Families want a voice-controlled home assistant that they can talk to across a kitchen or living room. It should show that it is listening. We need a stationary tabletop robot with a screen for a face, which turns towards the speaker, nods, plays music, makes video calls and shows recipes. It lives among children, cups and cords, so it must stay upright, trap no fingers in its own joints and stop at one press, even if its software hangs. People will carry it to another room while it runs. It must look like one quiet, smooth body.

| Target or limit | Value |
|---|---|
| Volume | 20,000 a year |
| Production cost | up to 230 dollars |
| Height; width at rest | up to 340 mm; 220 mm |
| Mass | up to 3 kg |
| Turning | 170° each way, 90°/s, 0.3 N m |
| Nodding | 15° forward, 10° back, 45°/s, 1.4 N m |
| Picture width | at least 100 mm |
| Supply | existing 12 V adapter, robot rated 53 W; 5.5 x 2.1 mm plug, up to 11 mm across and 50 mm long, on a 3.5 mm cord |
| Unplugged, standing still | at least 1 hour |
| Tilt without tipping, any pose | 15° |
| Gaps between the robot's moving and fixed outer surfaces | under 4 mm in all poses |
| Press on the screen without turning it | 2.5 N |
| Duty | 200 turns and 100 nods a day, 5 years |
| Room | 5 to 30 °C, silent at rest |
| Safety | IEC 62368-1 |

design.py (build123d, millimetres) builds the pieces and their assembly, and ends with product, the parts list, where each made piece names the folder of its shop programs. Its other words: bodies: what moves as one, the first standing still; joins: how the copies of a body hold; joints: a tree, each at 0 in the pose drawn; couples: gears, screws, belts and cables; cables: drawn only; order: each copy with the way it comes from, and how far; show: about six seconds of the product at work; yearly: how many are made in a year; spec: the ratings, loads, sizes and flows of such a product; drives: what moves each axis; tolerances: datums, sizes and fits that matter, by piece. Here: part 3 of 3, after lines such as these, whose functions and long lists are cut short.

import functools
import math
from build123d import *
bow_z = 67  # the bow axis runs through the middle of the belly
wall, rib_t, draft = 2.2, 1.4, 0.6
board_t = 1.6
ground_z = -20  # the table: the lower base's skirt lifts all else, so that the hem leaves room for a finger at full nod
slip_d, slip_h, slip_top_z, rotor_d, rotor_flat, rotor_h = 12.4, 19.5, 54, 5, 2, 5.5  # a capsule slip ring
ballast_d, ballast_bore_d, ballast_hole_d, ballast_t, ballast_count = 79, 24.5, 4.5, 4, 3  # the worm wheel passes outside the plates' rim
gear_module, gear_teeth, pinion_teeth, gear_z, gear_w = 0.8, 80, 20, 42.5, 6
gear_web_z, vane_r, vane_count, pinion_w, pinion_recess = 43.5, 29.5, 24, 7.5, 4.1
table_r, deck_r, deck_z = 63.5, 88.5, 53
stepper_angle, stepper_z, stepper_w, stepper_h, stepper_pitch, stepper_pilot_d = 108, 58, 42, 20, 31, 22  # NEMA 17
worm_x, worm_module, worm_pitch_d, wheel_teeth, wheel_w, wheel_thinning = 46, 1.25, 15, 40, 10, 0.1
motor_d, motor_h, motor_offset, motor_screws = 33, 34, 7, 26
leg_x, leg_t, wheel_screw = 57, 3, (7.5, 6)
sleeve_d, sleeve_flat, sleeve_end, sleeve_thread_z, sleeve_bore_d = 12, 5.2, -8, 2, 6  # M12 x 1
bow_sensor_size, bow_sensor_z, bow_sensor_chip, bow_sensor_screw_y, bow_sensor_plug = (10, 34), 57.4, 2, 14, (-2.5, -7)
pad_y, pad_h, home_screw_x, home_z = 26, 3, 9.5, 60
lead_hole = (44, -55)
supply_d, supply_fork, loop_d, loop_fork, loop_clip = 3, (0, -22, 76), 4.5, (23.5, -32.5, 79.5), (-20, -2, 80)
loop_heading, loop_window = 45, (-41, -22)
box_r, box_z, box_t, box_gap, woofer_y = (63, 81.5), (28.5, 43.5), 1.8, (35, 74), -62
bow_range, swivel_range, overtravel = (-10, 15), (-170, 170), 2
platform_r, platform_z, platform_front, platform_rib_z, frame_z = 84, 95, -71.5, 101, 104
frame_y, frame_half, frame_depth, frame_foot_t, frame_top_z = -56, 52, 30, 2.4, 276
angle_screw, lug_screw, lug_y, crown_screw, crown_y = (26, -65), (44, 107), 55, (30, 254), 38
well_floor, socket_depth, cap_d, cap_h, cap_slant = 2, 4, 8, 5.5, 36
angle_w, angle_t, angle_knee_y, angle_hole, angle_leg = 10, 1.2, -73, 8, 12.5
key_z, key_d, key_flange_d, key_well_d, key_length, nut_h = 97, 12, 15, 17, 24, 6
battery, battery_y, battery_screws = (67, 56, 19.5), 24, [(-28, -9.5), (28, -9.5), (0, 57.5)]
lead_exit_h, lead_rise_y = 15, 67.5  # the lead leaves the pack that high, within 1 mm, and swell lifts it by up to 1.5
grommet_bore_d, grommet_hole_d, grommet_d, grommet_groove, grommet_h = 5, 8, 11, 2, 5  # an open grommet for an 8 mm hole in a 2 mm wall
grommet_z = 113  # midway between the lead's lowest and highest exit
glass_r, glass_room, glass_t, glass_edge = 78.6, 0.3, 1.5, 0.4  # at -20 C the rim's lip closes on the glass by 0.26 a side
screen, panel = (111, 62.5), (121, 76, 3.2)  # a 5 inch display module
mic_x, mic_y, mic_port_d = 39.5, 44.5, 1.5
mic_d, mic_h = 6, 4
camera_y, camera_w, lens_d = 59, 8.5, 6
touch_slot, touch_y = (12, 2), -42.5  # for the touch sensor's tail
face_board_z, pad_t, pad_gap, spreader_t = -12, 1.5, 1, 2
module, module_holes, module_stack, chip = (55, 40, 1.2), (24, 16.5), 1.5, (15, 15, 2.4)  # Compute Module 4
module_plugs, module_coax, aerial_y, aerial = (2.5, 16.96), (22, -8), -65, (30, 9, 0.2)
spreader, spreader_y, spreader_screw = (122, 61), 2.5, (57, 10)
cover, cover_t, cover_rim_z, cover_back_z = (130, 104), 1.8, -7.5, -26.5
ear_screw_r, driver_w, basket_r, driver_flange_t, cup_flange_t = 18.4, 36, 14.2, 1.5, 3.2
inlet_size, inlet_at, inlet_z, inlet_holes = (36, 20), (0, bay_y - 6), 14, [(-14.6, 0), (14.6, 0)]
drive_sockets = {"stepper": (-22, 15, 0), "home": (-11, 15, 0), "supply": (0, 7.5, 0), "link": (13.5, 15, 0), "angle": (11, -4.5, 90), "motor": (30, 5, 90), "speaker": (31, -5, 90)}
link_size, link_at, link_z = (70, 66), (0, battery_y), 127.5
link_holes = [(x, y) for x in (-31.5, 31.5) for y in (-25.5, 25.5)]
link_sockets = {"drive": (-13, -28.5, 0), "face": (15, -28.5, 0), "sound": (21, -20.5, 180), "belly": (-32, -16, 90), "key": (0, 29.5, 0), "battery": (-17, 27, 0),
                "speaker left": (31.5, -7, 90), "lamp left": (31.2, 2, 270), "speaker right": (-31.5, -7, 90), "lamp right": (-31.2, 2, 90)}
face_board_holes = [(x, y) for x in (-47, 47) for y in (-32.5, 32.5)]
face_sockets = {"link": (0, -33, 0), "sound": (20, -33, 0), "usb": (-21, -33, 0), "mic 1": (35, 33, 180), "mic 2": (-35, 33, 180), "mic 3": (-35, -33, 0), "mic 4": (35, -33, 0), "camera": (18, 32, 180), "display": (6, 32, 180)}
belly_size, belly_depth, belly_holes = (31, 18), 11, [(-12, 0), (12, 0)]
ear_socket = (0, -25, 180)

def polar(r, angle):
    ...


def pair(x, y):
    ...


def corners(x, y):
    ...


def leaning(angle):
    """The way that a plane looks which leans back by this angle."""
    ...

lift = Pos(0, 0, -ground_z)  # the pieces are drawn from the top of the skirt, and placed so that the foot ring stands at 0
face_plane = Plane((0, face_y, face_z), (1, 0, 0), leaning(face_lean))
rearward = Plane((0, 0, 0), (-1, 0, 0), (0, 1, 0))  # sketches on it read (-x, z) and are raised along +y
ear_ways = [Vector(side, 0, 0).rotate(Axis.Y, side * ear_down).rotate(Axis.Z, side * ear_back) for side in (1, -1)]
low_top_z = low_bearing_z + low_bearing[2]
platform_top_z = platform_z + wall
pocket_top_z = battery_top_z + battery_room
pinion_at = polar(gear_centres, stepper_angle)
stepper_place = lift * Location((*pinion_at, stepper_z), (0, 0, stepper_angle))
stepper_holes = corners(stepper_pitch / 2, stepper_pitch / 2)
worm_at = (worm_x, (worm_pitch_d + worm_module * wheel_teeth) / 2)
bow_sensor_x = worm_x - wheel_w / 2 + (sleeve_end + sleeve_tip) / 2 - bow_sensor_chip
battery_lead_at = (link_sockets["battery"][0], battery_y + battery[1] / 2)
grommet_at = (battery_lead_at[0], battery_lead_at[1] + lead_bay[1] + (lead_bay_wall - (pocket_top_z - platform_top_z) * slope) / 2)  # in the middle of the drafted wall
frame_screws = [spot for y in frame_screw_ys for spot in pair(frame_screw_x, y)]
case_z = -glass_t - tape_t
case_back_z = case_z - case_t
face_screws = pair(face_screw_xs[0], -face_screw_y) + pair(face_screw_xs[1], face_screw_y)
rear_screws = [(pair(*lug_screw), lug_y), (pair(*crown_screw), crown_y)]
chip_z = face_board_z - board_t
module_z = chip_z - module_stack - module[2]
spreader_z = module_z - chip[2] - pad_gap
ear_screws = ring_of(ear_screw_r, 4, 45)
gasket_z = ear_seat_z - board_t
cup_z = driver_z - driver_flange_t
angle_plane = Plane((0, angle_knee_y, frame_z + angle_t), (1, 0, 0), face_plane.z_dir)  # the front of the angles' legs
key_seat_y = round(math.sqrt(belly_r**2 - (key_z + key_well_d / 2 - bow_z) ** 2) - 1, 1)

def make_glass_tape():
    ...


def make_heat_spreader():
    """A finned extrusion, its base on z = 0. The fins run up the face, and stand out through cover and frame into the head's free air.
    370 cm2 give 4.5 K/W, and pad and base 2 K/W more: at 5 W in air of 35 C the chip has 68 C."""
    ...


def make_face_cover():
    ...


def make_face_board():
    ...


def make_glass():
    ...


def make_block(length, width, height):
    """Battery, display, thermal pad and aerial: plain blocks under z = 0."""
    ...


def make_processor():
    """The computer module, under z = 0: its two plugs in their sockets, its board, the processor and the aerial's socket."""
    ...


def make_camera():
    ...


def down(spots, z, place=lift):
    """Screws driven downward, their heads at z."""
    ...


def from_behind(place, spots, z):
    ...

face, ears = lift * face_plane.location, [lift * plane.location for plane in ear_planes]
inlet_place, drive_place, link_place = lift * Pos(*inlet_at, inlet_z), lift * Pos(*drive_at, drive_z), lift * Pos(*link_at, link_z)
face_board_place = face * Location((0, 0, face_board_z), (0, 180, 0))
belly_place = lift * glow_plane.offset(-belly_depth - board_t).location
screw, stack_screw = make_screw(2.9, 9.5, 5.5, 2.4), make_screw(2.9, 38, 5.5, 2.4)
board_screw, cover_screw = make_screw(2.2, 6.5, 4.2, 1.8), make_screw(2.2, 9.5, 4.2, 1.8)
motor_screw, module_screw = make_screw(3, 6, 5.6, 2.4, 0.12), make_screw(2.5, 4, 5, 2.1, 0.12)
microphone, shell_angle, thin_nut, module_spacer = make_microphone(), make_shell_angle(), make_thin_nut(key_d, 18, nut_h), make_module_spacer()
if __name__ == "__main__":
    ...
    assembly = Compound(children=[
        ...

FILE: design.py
        face * Pos(0, camera_y, case_back_z) * make_camera(),  # Camera-1
        *[face * Pos(x, y, case_back_z) * microphone for x, y in corners(mic_x, mic_y)],  # Microphone
        face_board_place * make_face_board(),  # Face board-1
        face * Pos(0, 0, chip_z) * make_processor(),  # Processor-1
        *[face * Pos(x, y, chip_z) * module_spacer for x, y in corners(*module_holes)],  # Module spacer
        *[place * module_screw for place in from_behind(face, corners(*module_holes), module_z)],  # Module screw
        face * Pos(0, 0, module_z - chip[2]) * make_block(*chip[:2], pad_t),  # Thermal pad-1
        face * Pos(0, spreader_y, spreader_z - spreader_t) * make_heat_spreader(),  # Heat spreader-1
        face * make_face_cover(),  # Face cover-1
        face * Pos(0, 0, case_z) * make_glass_tape(),  # Glass tape-1
        face * make_glass(),  # Face glass-1
        *[place * screw for place in down(pair(wheel_screw[0], bow_z + wheel_screw[1]), leg_x + leg_t, lift * Plane.YZ.location)],  # Wheel screw
        *[place * motor_screw for place in down(battery_screws, pocket_top_z + 2)],  # Battery cover screw
        *[place * board_screw for place in down(link_holes, board_t, link_place)],  # Link board screw
        *[place * screw for place in down(frame_screws, frame_z + frame_foot_t)],  # Frame screw
        *[place * screw for spots, y in rear_screws for place in down(spots, y + well_floor, lift * rearward.location)],  # Rear shell screw
        *[place * screw for place in down(pair(*angle_screw), frame_z + angle_t)],  # Front shell screw
        *[place * screw for place in from_behind(lift * angle_plane.location, pair(angle_screw[0], -angle_hole), -angle_t)],  # Angle screw
        *[place * board_screw for place in from_behind(belly_place, belly_holes, 0)],  # Belly board screw
        *[place * cover_screw for ear in ears for place in from_behind(ear, ear_screws, cup_z - cup_flange_t)],  # Ear screw
        *[place * board_screw for place in from_behind(face, face_board_holes, chip_z)],  # Face board screw
        *[place * cover_screw for place in from_behind(face, corners(*spreader_screw), spreader_z - spreader_t - cover_t)],  # Face cover screw
        *[place * screw for place in from_behind(face, face_screws, -frame_depth - wall)],  # Face screw
    ])


# ---- The product
def copies(name, count, first=1):
    return [f"{name}-{k}" for k in range(first, first + count)]


def made(name, material, finish, **more):
    return {name: {"folder": name.lower().replace(" ", "_"), "material": material, "finish": finish, **more}}


def bought(what, *names, **more):
    return {name: {"bought": what, **more} for name in names}


def put(names, way, travel=30):
    return {"put": [names] if isinstance(names, str) else names, "from": list(way), "travel": travel}


def point(body, at, way, place=lift):
    start = (place * Pos(*at)).position
    return [body, [round(v, 2) for v in start], [round(v, 3) for v in ((place * Pos(*at) * Pos(*way)).position - start).normalized()]]


def socket(body, place, at, way):
    """Where a lead enters an upright plug."""
    return point(body, (*at[:2], board_t + 6), way, place)


def cable(d, colour, *points):
    return {"d": d, "finish": colour + " rubber", "through": list(points)}


def bundle(colours, r, *points):
    """Single cores, spaced evenly round one path."""
    aside = lambda way, k: Vector(way).cross(Vector(3, 2, 1)).normalized().rotate(Axis((0, 0, 0), way), 360 * k / len(colours)) * r
    return [cable(1, colour, *[[body, [round(v, 2) for v in Vector(at) + aside(way, k)], way] for body, at, way in points]) for k, colour in enumerate(colours)]


def twin(colour, *points):
    return bundle([colour, "black"], 0.55, *points)

def battery_lead():
    """Plus, minus and the thermistor's core cross the bay and the grommet side by side, and spread to the plug's pitch."""
    x, y, _ = link_sockets["battery"]
    out = [((battery_lead_at[1], platform_top_z + lead_exit_h), REAR), *[((grommet_at[1] + end * grommet_h / 2, grommet_z), REAR) for end in (-1, 1)], ((lead_rise_y, grommet_z + 6), UP)]
    over = [((lead_rise_y, link_z + 9), UP), ((59, link_z + 17), FRONT)]
    return [cable(d, colour, *[point("shell", (x + in_row, *at), way) for at, way in out], *[point("shell", (x + dx, *at), way) for at, way in over], socket("shell", link_place, (x + dx, y), DOWN))
            for d, colour, in_row, dx in ((1.6, "red", -1.5, -4), (1.6, "black", 0.2, 0), (1, "white", 1.6, 4))]


def stator_leads():
    """From their pins on the inlet board to the slip ring. They are long enough to be plugged in with the shaft held 60 up; turned twice as it is lowered, it coils them in its bore."""
    leads = []
    for colour, first in (("red", 180), ("black", 0)):
        for k in range(3):
            pin, r = polar(1 + 2 * k, first), 4.8 + 1.1 * k
            coil = [point("base", (*polar(r, first + 90 * step), 26.2 + 0.6 * step), (*polar(1, first + 90 * step + 90), 0.07)) for step in range(1, 9)]
            leads.append(cable(1, colour, point("base", (*pin, inlet_z + board_t + 6), UP), point("base", (*pin, 23.2), UP), *coil, point("base", (*polar(3 + 1.1 * k, first + 75), slip_top_z - slip_h), UP)))
    return leads


def ear_group(k):
    out, back = ear_ways[k - 1], -ear_ways[k - 1]
    return [put(f"Light ring-{k}", out), put(f"Ear grille-{k}", out), *[put(f"{name}-{k}", back) for name in ("Ear board", "Ear gasket", "Speaker", "Ear cup")], put(copies("Ear screw", 4, 4 * k - 3), back, 25)]


def ear_cables(k, side, name):
    """Both leads hang in a loop of slack, which lets the rear shell stand 130 mm off while they are plugged in."""
    ear = ears[k]
    speaker_socket, lamp_socket = link_sockets[f"speaker {name}"], link_sockets[f"lamp {name}"]

    def slack(x):
        return [point("shell", (side * x, *at), way) for at, way in (((14, 172), (0, -0.2, 1)), ((26, 232), REAR), ((48, 200), DOWN), ((36, 166), (side * 0.6, -1, 0)))]

    return [*twin("red", socket("shell", link_place, speaker_socket, UP), *slack(20), point("shell", (0, -11.3, cup_z - 24), UP, ear), point("shell", (0, -11.3, cup_z - 8), UP, ear)),
            *twin("blue", socket("shell", link_place, lamp_socket, UP), *slack(30), point("shell", (0, -42, gasket_z - 8), (0, 1, 0.6), ear), point("shell", (0, ear_socket[1] - 2.7, gasket_z - 2), (0, 1, 0), ear))]


def face_cables():
    plug_z, leads = chip_z - 1.6, []
    for x, y in corners(mic_x, mic_y):
        near, out = math.copysign(face_sockets["mic 1"][0], x), math.copysign(1, y)
        leads.append(cable(1, "black", point("shell", (x, y, case_back_z - mic_h), DOWN, face), point("shell", (near, out * 35.5, plug_z), (0, -out, 0), face)))
    leads.append(cable(1.1, "grey", point("shell", (*module_coax, module_z - 1.2), FRONT, face), point("shell", (17, -27, module_z - 2), (-0.3, -1, 0), face), point("shell", (7, -50, chip_z), (0, -1, 0.3), face), point("shell", (7, aerial_y + 2, case_back_z - 0.8), (0, -1, 0.3), face)))
    x = -face_sockets["camera"][0]
    leads.append(cable(0.3, "orange", point("shell", (0, camera_y - 3, case_back_z - 3.7), (0, -0.5, -1), face), point("shell", (x / 2, 48, chip_z + 1), (x / 20, -1, -0.3), face), point("shell", (x, 35, chip_z - 0.8), (0, -1, 0), face)))
    x = -face_sockets["display"][0]
    leads.append(cable(0.3, "orange", point("shell", (x, 20, case_z - panel[2] - 0.2), (0, 1, -0.5), face), point("shell", (x, 37, face_board_z + 2), (0, 1, 0), face), point("shell", (x, 39.5, face_board_z - 0.2), DOWN, face), point("shell", (x, 35, chip_z - 0.8), (0, -1, 0), face)))
    # the touch sensor's tail plugs into the back of the display, before the face board covers it
    leads.append(cable(0.3, "orange", point("shell", (0, touch_y, -glass_t), DOWN, face), point("shell", (0, touch_y, case_back_z - 1), DOWN, face), point("shell", (0, -36, -8.5), REAR, face), point("shell", (0, -22, case_z - panel[2] - 0.2), (0, 1, 0.4), face)))
    return leads


UP, DOWN, FRONT, REAR, LEFT, RIGHT = (0, 0, 1), (0, 0, -1), (0, -1, 0), (0, 1, 0), (1, 0, 0), (-1, 0, 0)
out_of_face = face_plane.z_dir
STEPPER = "NEMA 17 stepper motor 42 x 42 x 20, 1.8 degrees, 1 A, 3.5 ohm, 0.13 N m holding, shaft 5 x 16 with a flat"
SLIP_RING = "capsule slip ring 12.4 x 19.5, 6 ways of 2 A, with leads"
SUPPLY_CORES = ["red"] * 3 + ["black"] * 3
GEARMOTOR = "33 mm DC gear motor 520, 12 V 0.6 A, 300 rpm, 0.1 N m (0.22 N m at 1.2 A)"
BIG_BEARING = "ball bearing 6810-2RS 50 x 65 x 7"

product = {
    "name": "Home assistant",
    "yearly": 20000,
    "pieces": {
        **made("Lower base", "ABS", "dark grey plastic"), **made("Upper base", "ABS", "dark grey plastic"), **made("Foot ring", "rubber EPDM", "dark grey rubber"),
        **made("Bearing support", "PA6-GF30", "black plastic"), **made("Fixed shaft", "PA6-GF30", "black plastic"), **made("Ballast plate", "mild steel S235", "zinc steel"),
        **made("Fixed gear", "acetal (POM)", "black plastic"),  # carbon black, so that its vanes stop the home sensor's infrared beam
        **made("Bowl", "ABS", "#909295 satin chrome"), **made("Bearing spacer", "acetal (POM)", "white plastic"),
        **made("Turntable", "PA6-GF30", "dark grey plastic"), **made("Clutch hub", "zinc", "zinc", threads=[{"male": True, "d": sleeve_d, "pitch": 1, "from": [0, 0, sleeve_end], "to": [0, 0, sleeve_thread_z]}]), **made("Clutch plate", "galvanised steel DX51D", "zinc steel"),
        **made("Deck", "PA6-GF30", "dark grey plastic"), **made("Rotor fork", "acetal (POM)", "white plastic"), **made("Pinion", "PA6", "#e8e0c8 plastic"), **made("Worm", "brass C360", "brass"),
        **made("Worm bracket", "acetal (POM)", "white plastic"),
        **made("Shaft support", "PA6-GF30", "black plastic"), **made("Bow shaft", "stainless steel 303", "stainless steel"),
        **made("Worm wheel", "acetal (POM)", "white plastic"), **made("Platform", "PA6-GF30 V0", "grey plastic"), **made("Upper frame", "PA6-GF30", "grey plastic"),
        **made("Front shell", "PC-ABS", "#f2f3f5 plastic"), **made("Rear shell", "PC-ABS", "#f2f3f5 plastic"), **made("Face rim", "ABS", "#909295 satin chrome"),
        **made("Face case", "PC-ABS", "black plastic"), **made("Face cover", "ABS", "black plastic"), **made("Glass tape", "foam", "#050506 plastic"),
        **made("Heat spreader", "aluminium 6063-T6", "black anodised aluminium"), **made("Ear grille", "ABS", "#f2f3f5 plastic"),
        **made("Light ring", "PC", "#4a86ff plastic"),
        **made("Screw cap", "TPE", "#f2f3f5 plastic"), **made("Battery pad", "foam", "black foam"),
        **made("Ear gasket", "foam", "black foam"), **made("Ear cup", "ABS", "black plastic"),
        **made("Speaker enclosure", "ABS", "black plastic"), **made("Enclosure lid", "ABS", "black plastic"), **made("Battery cover", "ABS V0", "black plastic"),
        **made("Shell angle", "galvanised steel DX51D", "zinc steel"),
        **{name: piece for board_name in ("Inlet", "Drive", "Link", "Face", "Belly") for name, piece in made(f"{board_name} board", "FR4", "green").items()}, **made("Ear board", "FR4", "white"),
        **bought("TAPPING 2.9x9.5", *[f"{name} screw" for name in ("Base", "Spacer", "Deck", "Bracket", "Support", "Wheel", "Frame", "Rear shell", "Front shell", "Angle", "Face", "Enclosure")]),
        **bought("TAPPING 2.2x6.5", *[f"{name} screw" for name in ("Inlet board", "Home sensor", "Bow sensor", "Fork", "Drive board", "Link board", "Belly board", "Face board", "Bowl speaker")]),
        **bought("TAPPING 2.2x9.5", "Ear screw", "Face cover screw"), **bought("TAPPING 2.9x38", "Stack screw"), **bought("ISO7045 M3x6", "Bow motor screw", "Swivel motor screw", "Battery cover screw"), **bought("ISO7045 M2.5x4", "Module screw"),
        **bought("ISO4026 M4x8", "Thrust screw"), **bought("ISO4035 M4", "Thrust nut"), **bought("INSERT M4x5", "Thrust insert"), **bought("INSERT M3x4", "Cover insert"),
        **bought("ISO4026 M2.5x3", "Set screw"),  # this, the clutch's nut and the motors' screws have a nylon locking patch, which is not drawn
        **bought("disc spring DIN 2093 C 25, 25 x 12.2 x 0.7, 1.6 free, 515 N at 1.15", "Clutch spring", material="spring steel", finish="blackened steel", grams=2.1),
        **bought("solder-on spacer M2.5 x 1.5", "Module spacer", material="steel", finish="zinc steel", grams=0.2, threads=[{"male": False, "d": 2.5, "pitch": 0.45, "from": [0, 0, -module_stack], "to": [0, 0, 1.4]}]),
        **bought(SLIP_RING, "Slip ring", material="PC", finish="black plastic", grams=6), **bought(SLIP_RING, "Slip ring rotor", material="PC", finish="black plastic", grams=2),
        **bought("push-on retaining ring 5 x 10 x 0.25", "Pinion ring", material="spring steel", finish="blackened steel", grams=0.1),
        **bought("NYLON M4", "Thrust washer"), **bought("DIN6799 4", "Shaft clip"), **bought("FOOT 8x3", "Stop pad"), **bought("ISO4035 M12x1", "Key nut", "Clutch nut"),
        **bought("spacer ring 6.1 x 8 x 1.6", "Shaft spacer", material="brass", finish="brass", grams=0.3),
        **bought("BEARING 6804", "Upper bearing inner ring", "Upper bearing outer ring"), **bought("BEARING 686", "Bow bearing inner ring", "Bow bearing outer ring"),
        **bought(BIG_BEARING, "Lower bearing inner ring", material="steel", finish="steel", grams=19), **bought(BIG_BEARING, "Lower bearing outer ring", material="steel", finish="steel", grams=33),
        **bought(STEPPER, "Swivel motor", material="steel", finish="zinc steel", grams=136, threads=[{"male": False, "d": 3, "pitch": 0.5, "from": [x, y, 0], "to": [x, y, 4.5]} for x, y in stepper_holes]),
        **bought(STEPPER, "Swivel motor shaft", material="steel", finish="steel", grams=3.6),
        **bought(GEARMOTOR, "Bow motor", material="steel", finish="zinc steel", grams=105, threads=[{"male": False, "d": 3, "pitch": 0.5, "from": [x, y, 0], "to": [x, y, -5.5]} for x, y in pair(motor_screws / 2, motor_offset)]),
        **bought(GEARMOTOR, "Bow motor shaft", material="steel", finish="steel", grams=2),
        **bought("off-axis magnetic angle sensor module 3.3 V, 12 bit, absolute, PWM output", "Bow sensor", material="FR4", finish="blue plastic", grams=1.5),
        **bought("ring magnet 12 x 8 x 3, neodymium N35, magnetised across its diameter", "Bow magnet", material="steel", finish="nickel", grams=1.4),
        **bought("slotted optical sensor module 3.3 V, 3 mm gap", "Home sensor", material="PC", finish="black plastic", grams=2),
        **bought("strengthened cover glass 157.2 x 1.5, ground to 0.05, with touch sensor, rounded edge and a notch behind, black on the back with clear windows", "Face glass", material="glass", finish="clear", grams=74),
        **bought("5 inch LCD module with touch controller, 5 V 1 W", "Display", material="glass", finish="#1c1d20 plastic", grams=60),
        **bought("5 MP camera module 8.5 x 8.5, 3.3 V", "Camera", material="PC", finish="black plastic", grams=1),
        **bought("analogue MEMS microphone 3.3 V in a silicone boot", "Microphone", material="silicone", finish="black rubber", grams=0.3),
        **bought("Compute Module 4, 55 x 40, 5 V 5 W: quad-core processor, power management, clocks, 2 GB memory, 16 GB eMMC, Wi-Fi and Bluetooth", "Processor", material="FR4", finish="green plastic", grams=12),
        **bought("self-adhesive acrylic thermal pad 15 x 15 x 1.5, 3 W/m K", "Thermal pad", material="rubber", finish="#7fa8c9 rubber", grams=0.5),
        **bought("self-adhesive Wi-Fi film antenna 30 x 9", "Aerial", material="PET", finish="black plastic", grams=0.3),
        **bought("36 mm loudspeaker 4 ohm 3 W", "Speaker", "Bowl speaker", material="steel", finish="light grey plastic", grams=32),
        **bought("lithium-polymer pack 2S, 7.4 V 3.3 Ah, 8 A, 67 x 56 x 19.5, with protection circuit, thermistor and JST VH plug", "Battery", material="PVC", finish="blue plastic", grams=155),
        # The grommet is threaded on the pack's lead before the plug is fitted.
        **bought("open rubber grommet 5 x 8 x 11 for a 2 mm wall, flame-retardant V0", "Battery grommet", material="rubber", finish="black rubber", grams=0.4),
        **bought("12 mm flush push button switch, latching (push on, push off), gold contacts, 3 N, 24 V 1 A", "Standby key", material="PC", finish="#f2f3f5 plastic", grams=4, threads=[{"male": True, "d": key_d, "pitch": 1, "from": [0, 0, 0], "to": [0, 0, -11]}]),
    },
    "bodies": {
        "base": ["Upper base-1", "Bowl-1"],
        "turntable": ["Turntable-1", "Slip ring rotor-1", "Thrust screw-1", "Thrust nut-1", "Thrust insert-1", "Bearing spacer-1", "Deck-1", "Lower bearing outer ring-1", "Upper bearing outer ring-1", "Swivel motor-1", "Bow motor-1", "Thrust washer-1", "Worm bracket-1", "Bow sensor-1", "Home sensor-1", "Drive board-1", "Rotor fork-1", "Fork screw-1",
                 "Speaker enclosure-1", "Enclosure lid-1", "Bowl speaker-1", *copies("Enclosure screw", 3), *copies("Bowl speaker screw", 4),
                 *[copy for name, count in (("Shaft support", 2), ("Bow bearing outer ring", 2), ("Stop pad", 2), ("Spacer screw", 3), ("Deck screw", 4), ("Swivel motor screw", 4), ("Bow motor screw", 2), ("Bracket screw", 3),
                                            ("Support screw", 4), ("Home sensor screw", 2), ("Bow sensor screw", 2), ("Drive board screw", 4)) for copy in copies(name, count)]],
        "pinion": ["Pinion-1", "Pinion ring-1", "Swivel motor shaft-1"],
        "worm": ["Worm-1", "Set screw-1", "Bow motor shaft-1"],
        "shell": ["Platform-1", "Bow shaft-1", "Worm wheel-1", "Clutch hub-1", "Clutch plate-1", "Clutch spring-1", "Clutch nut-1", "Aerial-1", "Bow magnet-1", "Link board-1", "Upper frame-1", "Rear shell-1", "Front shell-1", "Belly board-1", "Standby key-1", "Key nut-1", "Face rim-1", "Face case-1",
                  "Display-1", "Camera-1", "Face board-1", "Processor-1", "Thermal pad-1", "Heat spreader-1", "Face cover-1", "Glass tape-1", "Face glass-1", "Battery-1", "Battery grommet-1", "Battery cover-1", *copies("Battery cover screw", 3), *copies("Cover insert", 3),
                  *[copy for name in ("Bow bearing inner ring", "Shaft spacer", "Shaft clip", "Battery pad", "Light ring", "Ear grille", "Ear board", "Ear gasket", "Speaker", "Ear cup", "Wheel screw", "Front shell screw", "Shell angle", "Angle screw", "Belly board screw") for copy in copies(name, 2)],
                  *[copy for name in ("Microphone", "Module spacer", "Module screw", "Link board screw", "Frame screw", "Rear shell screw", "Screw cap", "Face board screw", "Face cover screw", "Face screw") for copy in copies(name, 4)], *copies("Ear screw", 8)],
    },
    "joins": [
        ["Foot ring-1", "Lower base-1", "glue"], ["Lower bearing inner ring-1", "Bearing support-1", "press"], ["Lower bearing outer ring-1", "Bearing spacer-1", "press"],
        ["Upper bearing inner ring-1", "Fixed shaft-1", "press"], ["Upper bearing outer ring-1", "Deck-1", "press"], ["Pinion-1", "Swivel motor shaft-1", "press"],
        ["Display-1", "Face case-1", "glue"], ["Camera-1", "Face case-1", "glue"], ["Glass tape-1", "Face case-1", "glue"], ["Face glass-1", "Glass tape-1", "glue"], ["Aerial-1", "Face case-1", "glue"],
        ["Slip ring-1", "Fixed shaft-1", "press"], ["Clutch hub-1", "Platform-1", "press"], ["Bow magnet-1", "Clutch hub-1", "glue"], *[[copy, "Face board-1", "solder"] for copy in copies("Module spacer", 4)],
        ["Pinion ring-1", "Swivel motor shaft-1", "press"], ["Bow shaft-1", "Platform-1", "press"], ["Thermal pad-1", "Processor-1", "glue"], ["Enclosure lid-1", "Speaker enclosure-1", "weld"],
        ["Thrust insert-1", "Worm bracket-1", "press"], *[[copy, "Platform-1", "press"] for copy in copies("Cover insert", 3)],  # knurled, and pressed in hot
        *[[f"{a}-{k}", f"{b}-{k}", how] for k in (1, 2) for a, b, how in (("Bow bearing outer ring", "Shaft support", "press"), ("Ear grille", "Light ring", "glue"))],
        *[[f"{a}-{k}", b, how] for k in (1, 2) for a, b, how in (("Stop pad", "Deck-1", "glue"), ("Battery pad", "Battery cover-1", "glue"))],
        *[[copy, host, "press"] for name, host in (("Microphone", "Face case-1"), ("Screw cap", "Rear shell-1")) for copy in copies(name, 4)],
    ],
    # The ranges are the controller's; lugs stop the swivel 5 degrees further on, and pads the bow 2 degrees further on.
    "joints": [
        {"name": "swivel", "type": "hinge", "on": "base", "moves": "turntable", "at": [0, 0, low_top_z - ground_z], "axis": UP, "range": swivel_range},
        {"name": "bow", "type": "hinge", "on": "turntable", "moves": "shell", "at": [0, 0, bow_z - ground_z], "axis": LEFT, "range": bow_range},
        {"name": "pinion", "type": "hinge", "on": "turntable", "moves": "pinion", "at": [*pinion_at, stepper_z - ground_z], "axis": UP},
        {"name": "worm", "type": "hinge", "on": "turntable", "moves": "worm", "at": [*worm_at, deck_z - ground_z], "axis": UP},
    ],
    "couples": [
        {"follows": "pinion", "drive": "swivel", "ratio": gear_teeth / pinion_teeth, "between": ["Pinion-1", "Fixed gear-1"]},
        {"follows": "worm", "drive": "bow", "ratio": -wheel_teeth, "between": ["Worm-1", "Worm wheel-1"]},
    ],
    # Swivel: 0.104 N m x 4 x 0.9 at 0.8 A rms and 60 rpm / 4, and 0.45 N m at the driver's 0.96 A. A microstep turns the body 0.002 degrees, and every move is ramped.
    # At a standstill 0.35 A holds 0.18 N m, more than a touch at the screen's edge, for 0.9 W.
    # Bow: 0.1 N m x 40 x 0.35 through the self-locking worm, at 300 rpm / 40. The clutch sets its peak, against the motor and against a hand:
    # 515 N x 0.18 x 2 faces x 16.4 mm = 3 N m, set by its nut on the bench. That is 120 N on the wheel's teeth, 25 MPa at the root of one.
    "drives": [
        {"joint": "swivel", "by": ["Swivel motor-1", "Swivel motor shaft-1"], "rated": 0.3, "peak": 0.45, "speed": 90},
        {"joint": "bow", "by": ["Bow motor-1", "Bow motor shaft-1"], "rated": 1.4, "peak": 3, "speed": 45},
    ],
    # 12 V, 5 A: outside adapter, jack, 6.3 A fuse and crowbar diode on the inlet board, three ways of the slip ring a pole, drive board, two cores of the bow loop a pole, link board.
    #   At most 4.2 A: both converters 1.9 A, motors 1.85 A, charger 0.43 A, 3.3 V 0.04 A.
    # Battery, 7.4 V, 6 A at most: 10 A plug, 8 A fuse and an INA219 gauge on the link board, where an LTC4002 charges it at 0.5 A.
    # System rail, 6.3 to 12 V: adapter or battery, each through an ideal diode (LTC4412), and the main switch. Off, only the charger and the power controller run, on 50 microamperes from the battery, and 33 more with the key latched.
    # Stop: the standby key latches. From the first press to the second its contact holds RUN low through a diode, which cuts the motor rail whatever computer and controllers do. Nothing is parked: the axes stay where they are.
    # Power controller: an ATtiny412 on a 3.3 V regulator of its own reads the key and the supply. On a press it asks the computer to halt, and opens the switch when that has halted, or after 5 s.
    #   Until then it holds the key's line low too, so that a hasty second press resumes no move. At 7 V on the gauge the computer halts by itself, and at 6.4 V the switch opens unasked.
    #   Freeing the key closes the switch again, and so does the adapter's return while the key is free. After a start RUN stays low until a move is asked for; the swivel finds its home in that move.
    # Motor rail, 2.4 A at most: the system rail, back down the bow loop, and switched on the drive board while the computer holds RUN high and the key is free. With both axes running on 7 V it is 6.5 V, and the bow is slower.
    # 3.3 V, 0.04 A: regulator on the drive board, from the system rail, for its controller and both sensors.
    # 5 V, 3 A: TPS5430 on the link board, for computer 1 A, display 0.2 A, the face board's 3.3 V 0.15 A and the lamps 0.2 A.
    # 5 V, 5 A: TPS54560 on the link board, for the three amplifiers alone: 2.05 A at full power, 3.4 A at a crest.
    # Swivel motor: TMC2226 (from 4.75 V), microstepping at the current that the controller sets, four-core lead. Bow motor: DRV8231A (from 4.5 V) limited to 1.2 A, twin lead through the deck.
    # Bow sensor and home sensor: inputs of the drive board's controller, three-core leads.
    # Ear speakers and bowl speaker: a MAX98357A each on the link board, fed with I2S and a mute line by a six-core lead from the face board. The bowl speaker's pair runs over the bow loop and the drive board.
    # Ear and belly lamps: transistors on the link board. Each has a twin lead, as has the key. On one board, only leads that may be swapped have the same plug.
    # Display with touch sensor, camera and microphones: sockets on the face board. Aerial: the socket on the computer module.
    # Bow loop: ten loose silicone cores of 1.2 mm in a braided sleeve. Its moving grip is 13 mm from the axis and travels 6 mm, in 75 mm of free length.
    # The plugs on the leads, the ties that close the grips, and the glue that seals the speakers' lead holes are not drawn
    "cables": [
        *stator_leads(),
        *bundle(SUPPLY_CORES, 1, point("turntable", (0, 0, slip_top_z + rotor_h - 1), UP), point("turntable", (0, -4.5, 62.3), (0, -1, 0.1)), point("turntable", (0, -13, 69), (0, -0.7, 1)),
                point("turntable", supply_fork, FRONT), point("turntable", (-4, -42, supply_fork[2] + 2), FRONT), socket("turntable", drive_place, drive_sockets["supply"], DOWN)),
        *bundle(["blue", "green", "red", "black"], 0.8, point("turntable", (0, stepper_w / 2 + 5, stepper_h - 5), REAR, stepper_place), point("turntable", (-44, 18, 65), (0.2, -1, -0.5)), point("turntable", (-35, 0, 59), (0.2, -1, 0)),
                point("turntable", (-23, -34, 74.5), (0.2, -1, 0.1)), socket("turntable", drive_place, drive_sockets["stepper"], DOWN)),
        *twin("red", point("turntable", (worm_x + 5, worm_at[1] + motor_offset - 15.2, 24), (0.3, -1, 0)), point("turntable", (57, -16, 36), (0, -1, 0.6)), point("turntable", (54, -33, 46.8), (-0.3, -1, 0.1)), point("turntable", (lead_hole[0], lead_hole[1] + 3, deck_z + 1), UP), point("turntable", (lead_hole[0], lead_hole[1] + 3, 66), UP),
              point("turntable", (37.5, -52.3, 73), RIGHT), socket("turntable", drive_place, drive_sockets["motor"], DOWN)),
        *twin("white", point("turntable", (10.6, woofer_y, 38), (1, -0.8, 0)), point("turntable", (22, -68, 38), LEFT), point("turntable", (36, -62, 36), (1, 0.7, 0)), point("turntable", (*lead_hole, box_z[1] - 1), UP), point("turntable", (*lead_hole, box_z[1] + 3), UP), point("turntable", (lead_hole[0], lead_hole[1] - 2, 66), UP),
              point("turntable", (37.5, -60, 73), (-1, -0.4, 0)), socket("turntable", drive_place, drive_sockets["speaker"], DOWN)),
        cable(2, "yellow", point("turntable", (bow_sensor_x + bow_sensor_plug[0], bow_sensor_plug[1], bow_sensor_z + board_t + 3), UP), point("turntable", (29, -16, 69), (0.2, -1, 0.1)), point("turntable", (30, -36, 71.5), (-0.2, -1, 0.1)),
              point("turntable", (18, -56, 74), (-1, -1, 0)), socket("turntable", drive_place, drive_sockets["angle"], DOWN)),
        cable(2, "yellow", point("turntable", (-3, 2.5 - vane_r, home_z + board_t + 3), UP), point("turntable", (-6, -35, 73), (-0.3, -1, 0)), socket("turntable", drive_place, drive_sockets["home"], DOWN)),
        cable(loop_d, "black", socket("turntable", drive_place, drive_sockets["link"], UP), point("turntable", loop_fork, (*polar(1, loop_heading), 0)), point("turntable", (28.5, -20, 81), REAR), point("turntable", (11, -2.5, 81), RIGHT),
              point("shell", loop_clip, RIGHT), point("shell", (loop_window[0], loop_window[1] + 6, platform_z + 4), UP), point("shell", (loop_window[0] + 4, loop_window[1] + 6, link_z + 6), UP),
              point("shell", (-25, -10, link_z + 22), (1, 0.5, 0)), socket("shell", link_place, link_sockets["drive"], DOWN)),
        cable(4, "black", socket("shell", link_place, link_sockets["face"], UP), point("shell", (13, -18, link_z + 21), FRONT), point("shell", (5, -42, 135), (0, -1, -0.3)), point("shell", (1, -60, 136), (0, -1, 0.4)), point("shell", (0, -58, chip_z - 2.3), REAR, face), point("shell", (0, -35.5, chip_z - 2.3), REAR, face)),
        cable(3, "grey", socket("shell", link_place, link_sockets["sound"], UP), point("shell", (17, -14, link_z + 27), (-0.4, -1, 0)), point("shell", (-6, -42, 138), (-0.6, -1, -0.4)), point("shell", (-15, -60, 137), (-0.2, -1, 0.4)),
              point("shell", (-18, -58, chip_z - 2.3), REAR, face), point("shell", (-face_sockets["sound"][0], -35.5, chip_z - 2.3), REAR, face)),
        *twin("red", socket("shell", link_place, link_sockets["belly"], UP), point("shell", (-28, -2, link_z + 13), FRONT), point("shell", (-20, -45, 124), (0.3, -1, -0.4)), point("shell", (-4, -66, 115), (0.4, -1, -0.5)), point("shell", (0, 4, -1.5), (0, -1, 0), belly_place)),
        *twin("white", socket("shell", link_place, link_sockets["key"], UP), point("shell", (0, 42, 175), UP), point("shell", (0, 52, 190), REAR), point("shell", (0, 63, 170), DOWN), point("shell", (0, 66, 125), DOWN),
              point("shell", (0, key_seat_y - key_length - 2, key_z + 4), DOWN), point("shell", (0, key_seat_y - key_length + 2, key_z), REAR)),
        *battery_lead(), *ear_cables(0, 1, "left"), *ear_cables(1, -1, "right"), *face_cables(),
    ],
    "order": [
        {"put": ["Lower base-1"]}, put("Inlet board-1", UP), put(copies("Inlet board screw", 2), UP), put("Bowl-1", UP), put("Upper base-1", UP, 70), put(copies("Base screw", 4), DOWN), put("Bearing support-1", UP, 60),
        {"group": "turntable", "steps": [{"put": ["Turntable-1"]}, put(["Lower bearing inner ring-1", "Lower bearing outer ring-1"], UP, 60), put("Bearing spacer-1", UP, 60), put(copies("Spacer screw", 3), UP, 60)]}, put("@turntable", UP, 60),
        {"group": "sound box", "steps": [{"put": ["Speaker enclosure-1"]}, put("Bowl speaker-1", DOWN), put(copies("Bowl speaker screw", 4), DOWN), put("Enclosure lid-1", UP)]}, put("@sound box", UP, 50), put(copies("Enclosure screw", 3), UP, 50),
        {"group": "shaft", "steps": [{"put": ["Fixed shaft-1"]}, put(["Slip ring-1", "Slip ring rotor-1"], DOWN, 45)]}, put("@shaft", UP, 60),
        *[put(copy, UP, 50) for copy in copies("Ballast plate", ballast_count)], put("Fixed gear-1", UP), put(copies("Stack screw", 4), UP, 60),
        {"group": "deck", "steps": [
            {"put": ["Deck-1"]}, put(["Upper bearing inner ring-1", "Upper bearing outer ring-1"], DOWN), put(["Swivel motor-1", "Swivel motor shaft-1"], UP), put(copies("Swivel motor screw", 4), DOWN, 40), put("Pinion-1", DOWN), put("Pinion ring-1", DOWN),
            put(["Bow motor-1", "Bow motor shaft-1"], DOWN, 60), put(copies("Bow motor screw", 2), UP), put("Thrust washer-1", UP), put("Worm-1", UP), put("Set screw-1", FRONT),
            {"group": "bracket", "steps": [{"put": ["Worm bracket-1"]}, put("Thrust insert-1", UP)]}, put("@bracket", UP), put(copies("Bracket screw", 3), UP), put("Thrust screw-1", UP), put("Thrust nut-1", UP),
            *[step for k, way in ((1, RIGHT), (2, LEFT)) for step in ({"group": f"support {k}", "steps": [{"put": [f"Shaft support-{k}"]}, put([f"Bow bearing inner ring-{k}", f"Bow bearing outer ring-{k}"], way)]}, put(f"@support {k}", UP))],
            put(copies("Support screw", 4), UP), put("Bow sensor-1", UP), put(copies("Bow sensor screw", 2), UP), put("Home sensor-1", UP), put(copies("Home sensor screw", 2), UP), put(copies("Stop pad", 2), UP)]},
        put("@deck", UP, 60), put(copies("Deck screw", 4), UP, 60), put("Rotor fork-1", UP), put("Fork screw-1", UP), put("Drive board-1", UP), put(copies("Drive board screw", 4), UP),
        {"group": "clutch", "steps": [{"put": ["Clutch hub-1"]}, *[put(name, RIGHT, 25) for name in ("Worm wheel-1", "Clutch plate-1", "Clutch spring-1", "Clutch nut-1", "Bow magnet-1")]]},
        {"group": "platform", "steps": [{"put": ["Platform-1"]}, put(copies("Cover insert", 3), UP), {"put": ["@clutch"], "path": [[-8, 0, 0], [0, 0, -50]]}, put(copies("Wheel screw", 2), LEFT, 40)]},
        {"group": "axle", "steps": [{"put": ["Bow shaft-1"]}, put("Shaft spacer-1", LEFT, 35), put("Shaft clip-1", FRONT, 12)]},
        {"put": ["@platform"], "path": [[0, -3.5, 0], [0, 0, 60]]}, put("@axle", LEFT, 200), put("Shaft spacer-2", RIGHT, 35), put("Shaft clip-2", REAR, 12),
        put(["Battery-1", "Battery grommet-1"], UP), {"group": "lid", "steps": [{"put": ["Battery cover-1"]}, put(copies("Battery pad", 2), DOWN)]}, put("@lid", UP),
        put(copies("Battery cover screw", 3), UP), put("Link board-1", UP), put(copies("Link board screw", 4), UP), put("Upper frame-1", UP), put(copies("Frame screw", 4), UP),
        {"group": "front", "steps": [{"put": ["Front shell-1"]}, put(["Belly board-1", *copies("Shell angle", 2)], -out_of_face), put(copies("Belly board screw", 2) + copies("Angle screw", 2), -out_of_face)]},
        {"put": ["@front"], "path": [[0, -7, 0], list(leaning(20) * 150)]}, put(copies("Front shell screw", 2), UP, 150),
        {"group": "face", "steps": [
            {"put": ["Face case-1"]}, put("Display-1", out_of_face), put("Face rim-1", -out_of_face, 50), put("Glass tape-1", out_of_face), put("Face glass-1", out_of_face), put(["Camera-1", "Aerial-1", *copies("Microphone", 4)], -out_of_face),
            {"group": "computer", "steps": [{"put": ["Face board-1"]}, put(copies("Module spacer", 4), -out_of_face), put("Processor-1", -out_of_face), put(copies("Module screw", 4), -out_of_face)]},
            put("@computer", -out_of_face), put(copies("Face board screw", 4), -out_of_face),
            put("Thermal pad-1", -out_of_face), put("Heat spreader-1", -out_of_face), put("Face cover-1", -out_of_face), put(copies("Face cover screw", 4), -out_of_face)]},
        put("@face", out_of_face, 60), put(copies("Face screw", 4), -out_of_face),
        {"group": "back", "steps": [{"put": ["Rear shell-1"]}, put("Standby key-1", REAR, 40), put("Key nut-1", FRONT), *ear_group(1), *ear_group(2)]},
        put("@back", REAR, 130), put(copies("Rear shell screw", 4), REAR, 40), put(copies("Screw cap", 4), REAR), put("Foot ring-1", DOWN),
    ],
    "show": [
        {"light": True, "seconds": 0.3}, {"move": {"swivel": 50}, "seconds": 0.7}, {"move": {"bow": 14}, "seconds": 0.4}, {"move": {"bow": 0}, "seconds": 0.4}, {"move": {"bow": 14}, "seconds": 0.4},
        {"move": {"bow": -10}, "seconds": 0.6}, {"move": {"swivel": -125, "bow": 0}, "seconds": 2}, {"move": {"swivel": 0}, "seconds": 1.4},
    ],
    # The fixed gear stands on the three plates, so their strip is ordered to a close thickness.
    "tolerances": {"Ballast plate": {"datums": [[ballast_d / 3, 0, 0]], "features": [{"at": [ballast_d / 3, 0, ballast_t], "place": 0.1}]}},
    "spec": {"size": [196, 196, 320], "grams": 2600, "volts": 12, "watts": 53, "loads": [{"joint": "swivel", "newton_metres": 0.3}, {"joint": "bow", "newton_metres": 1.4}]},
}
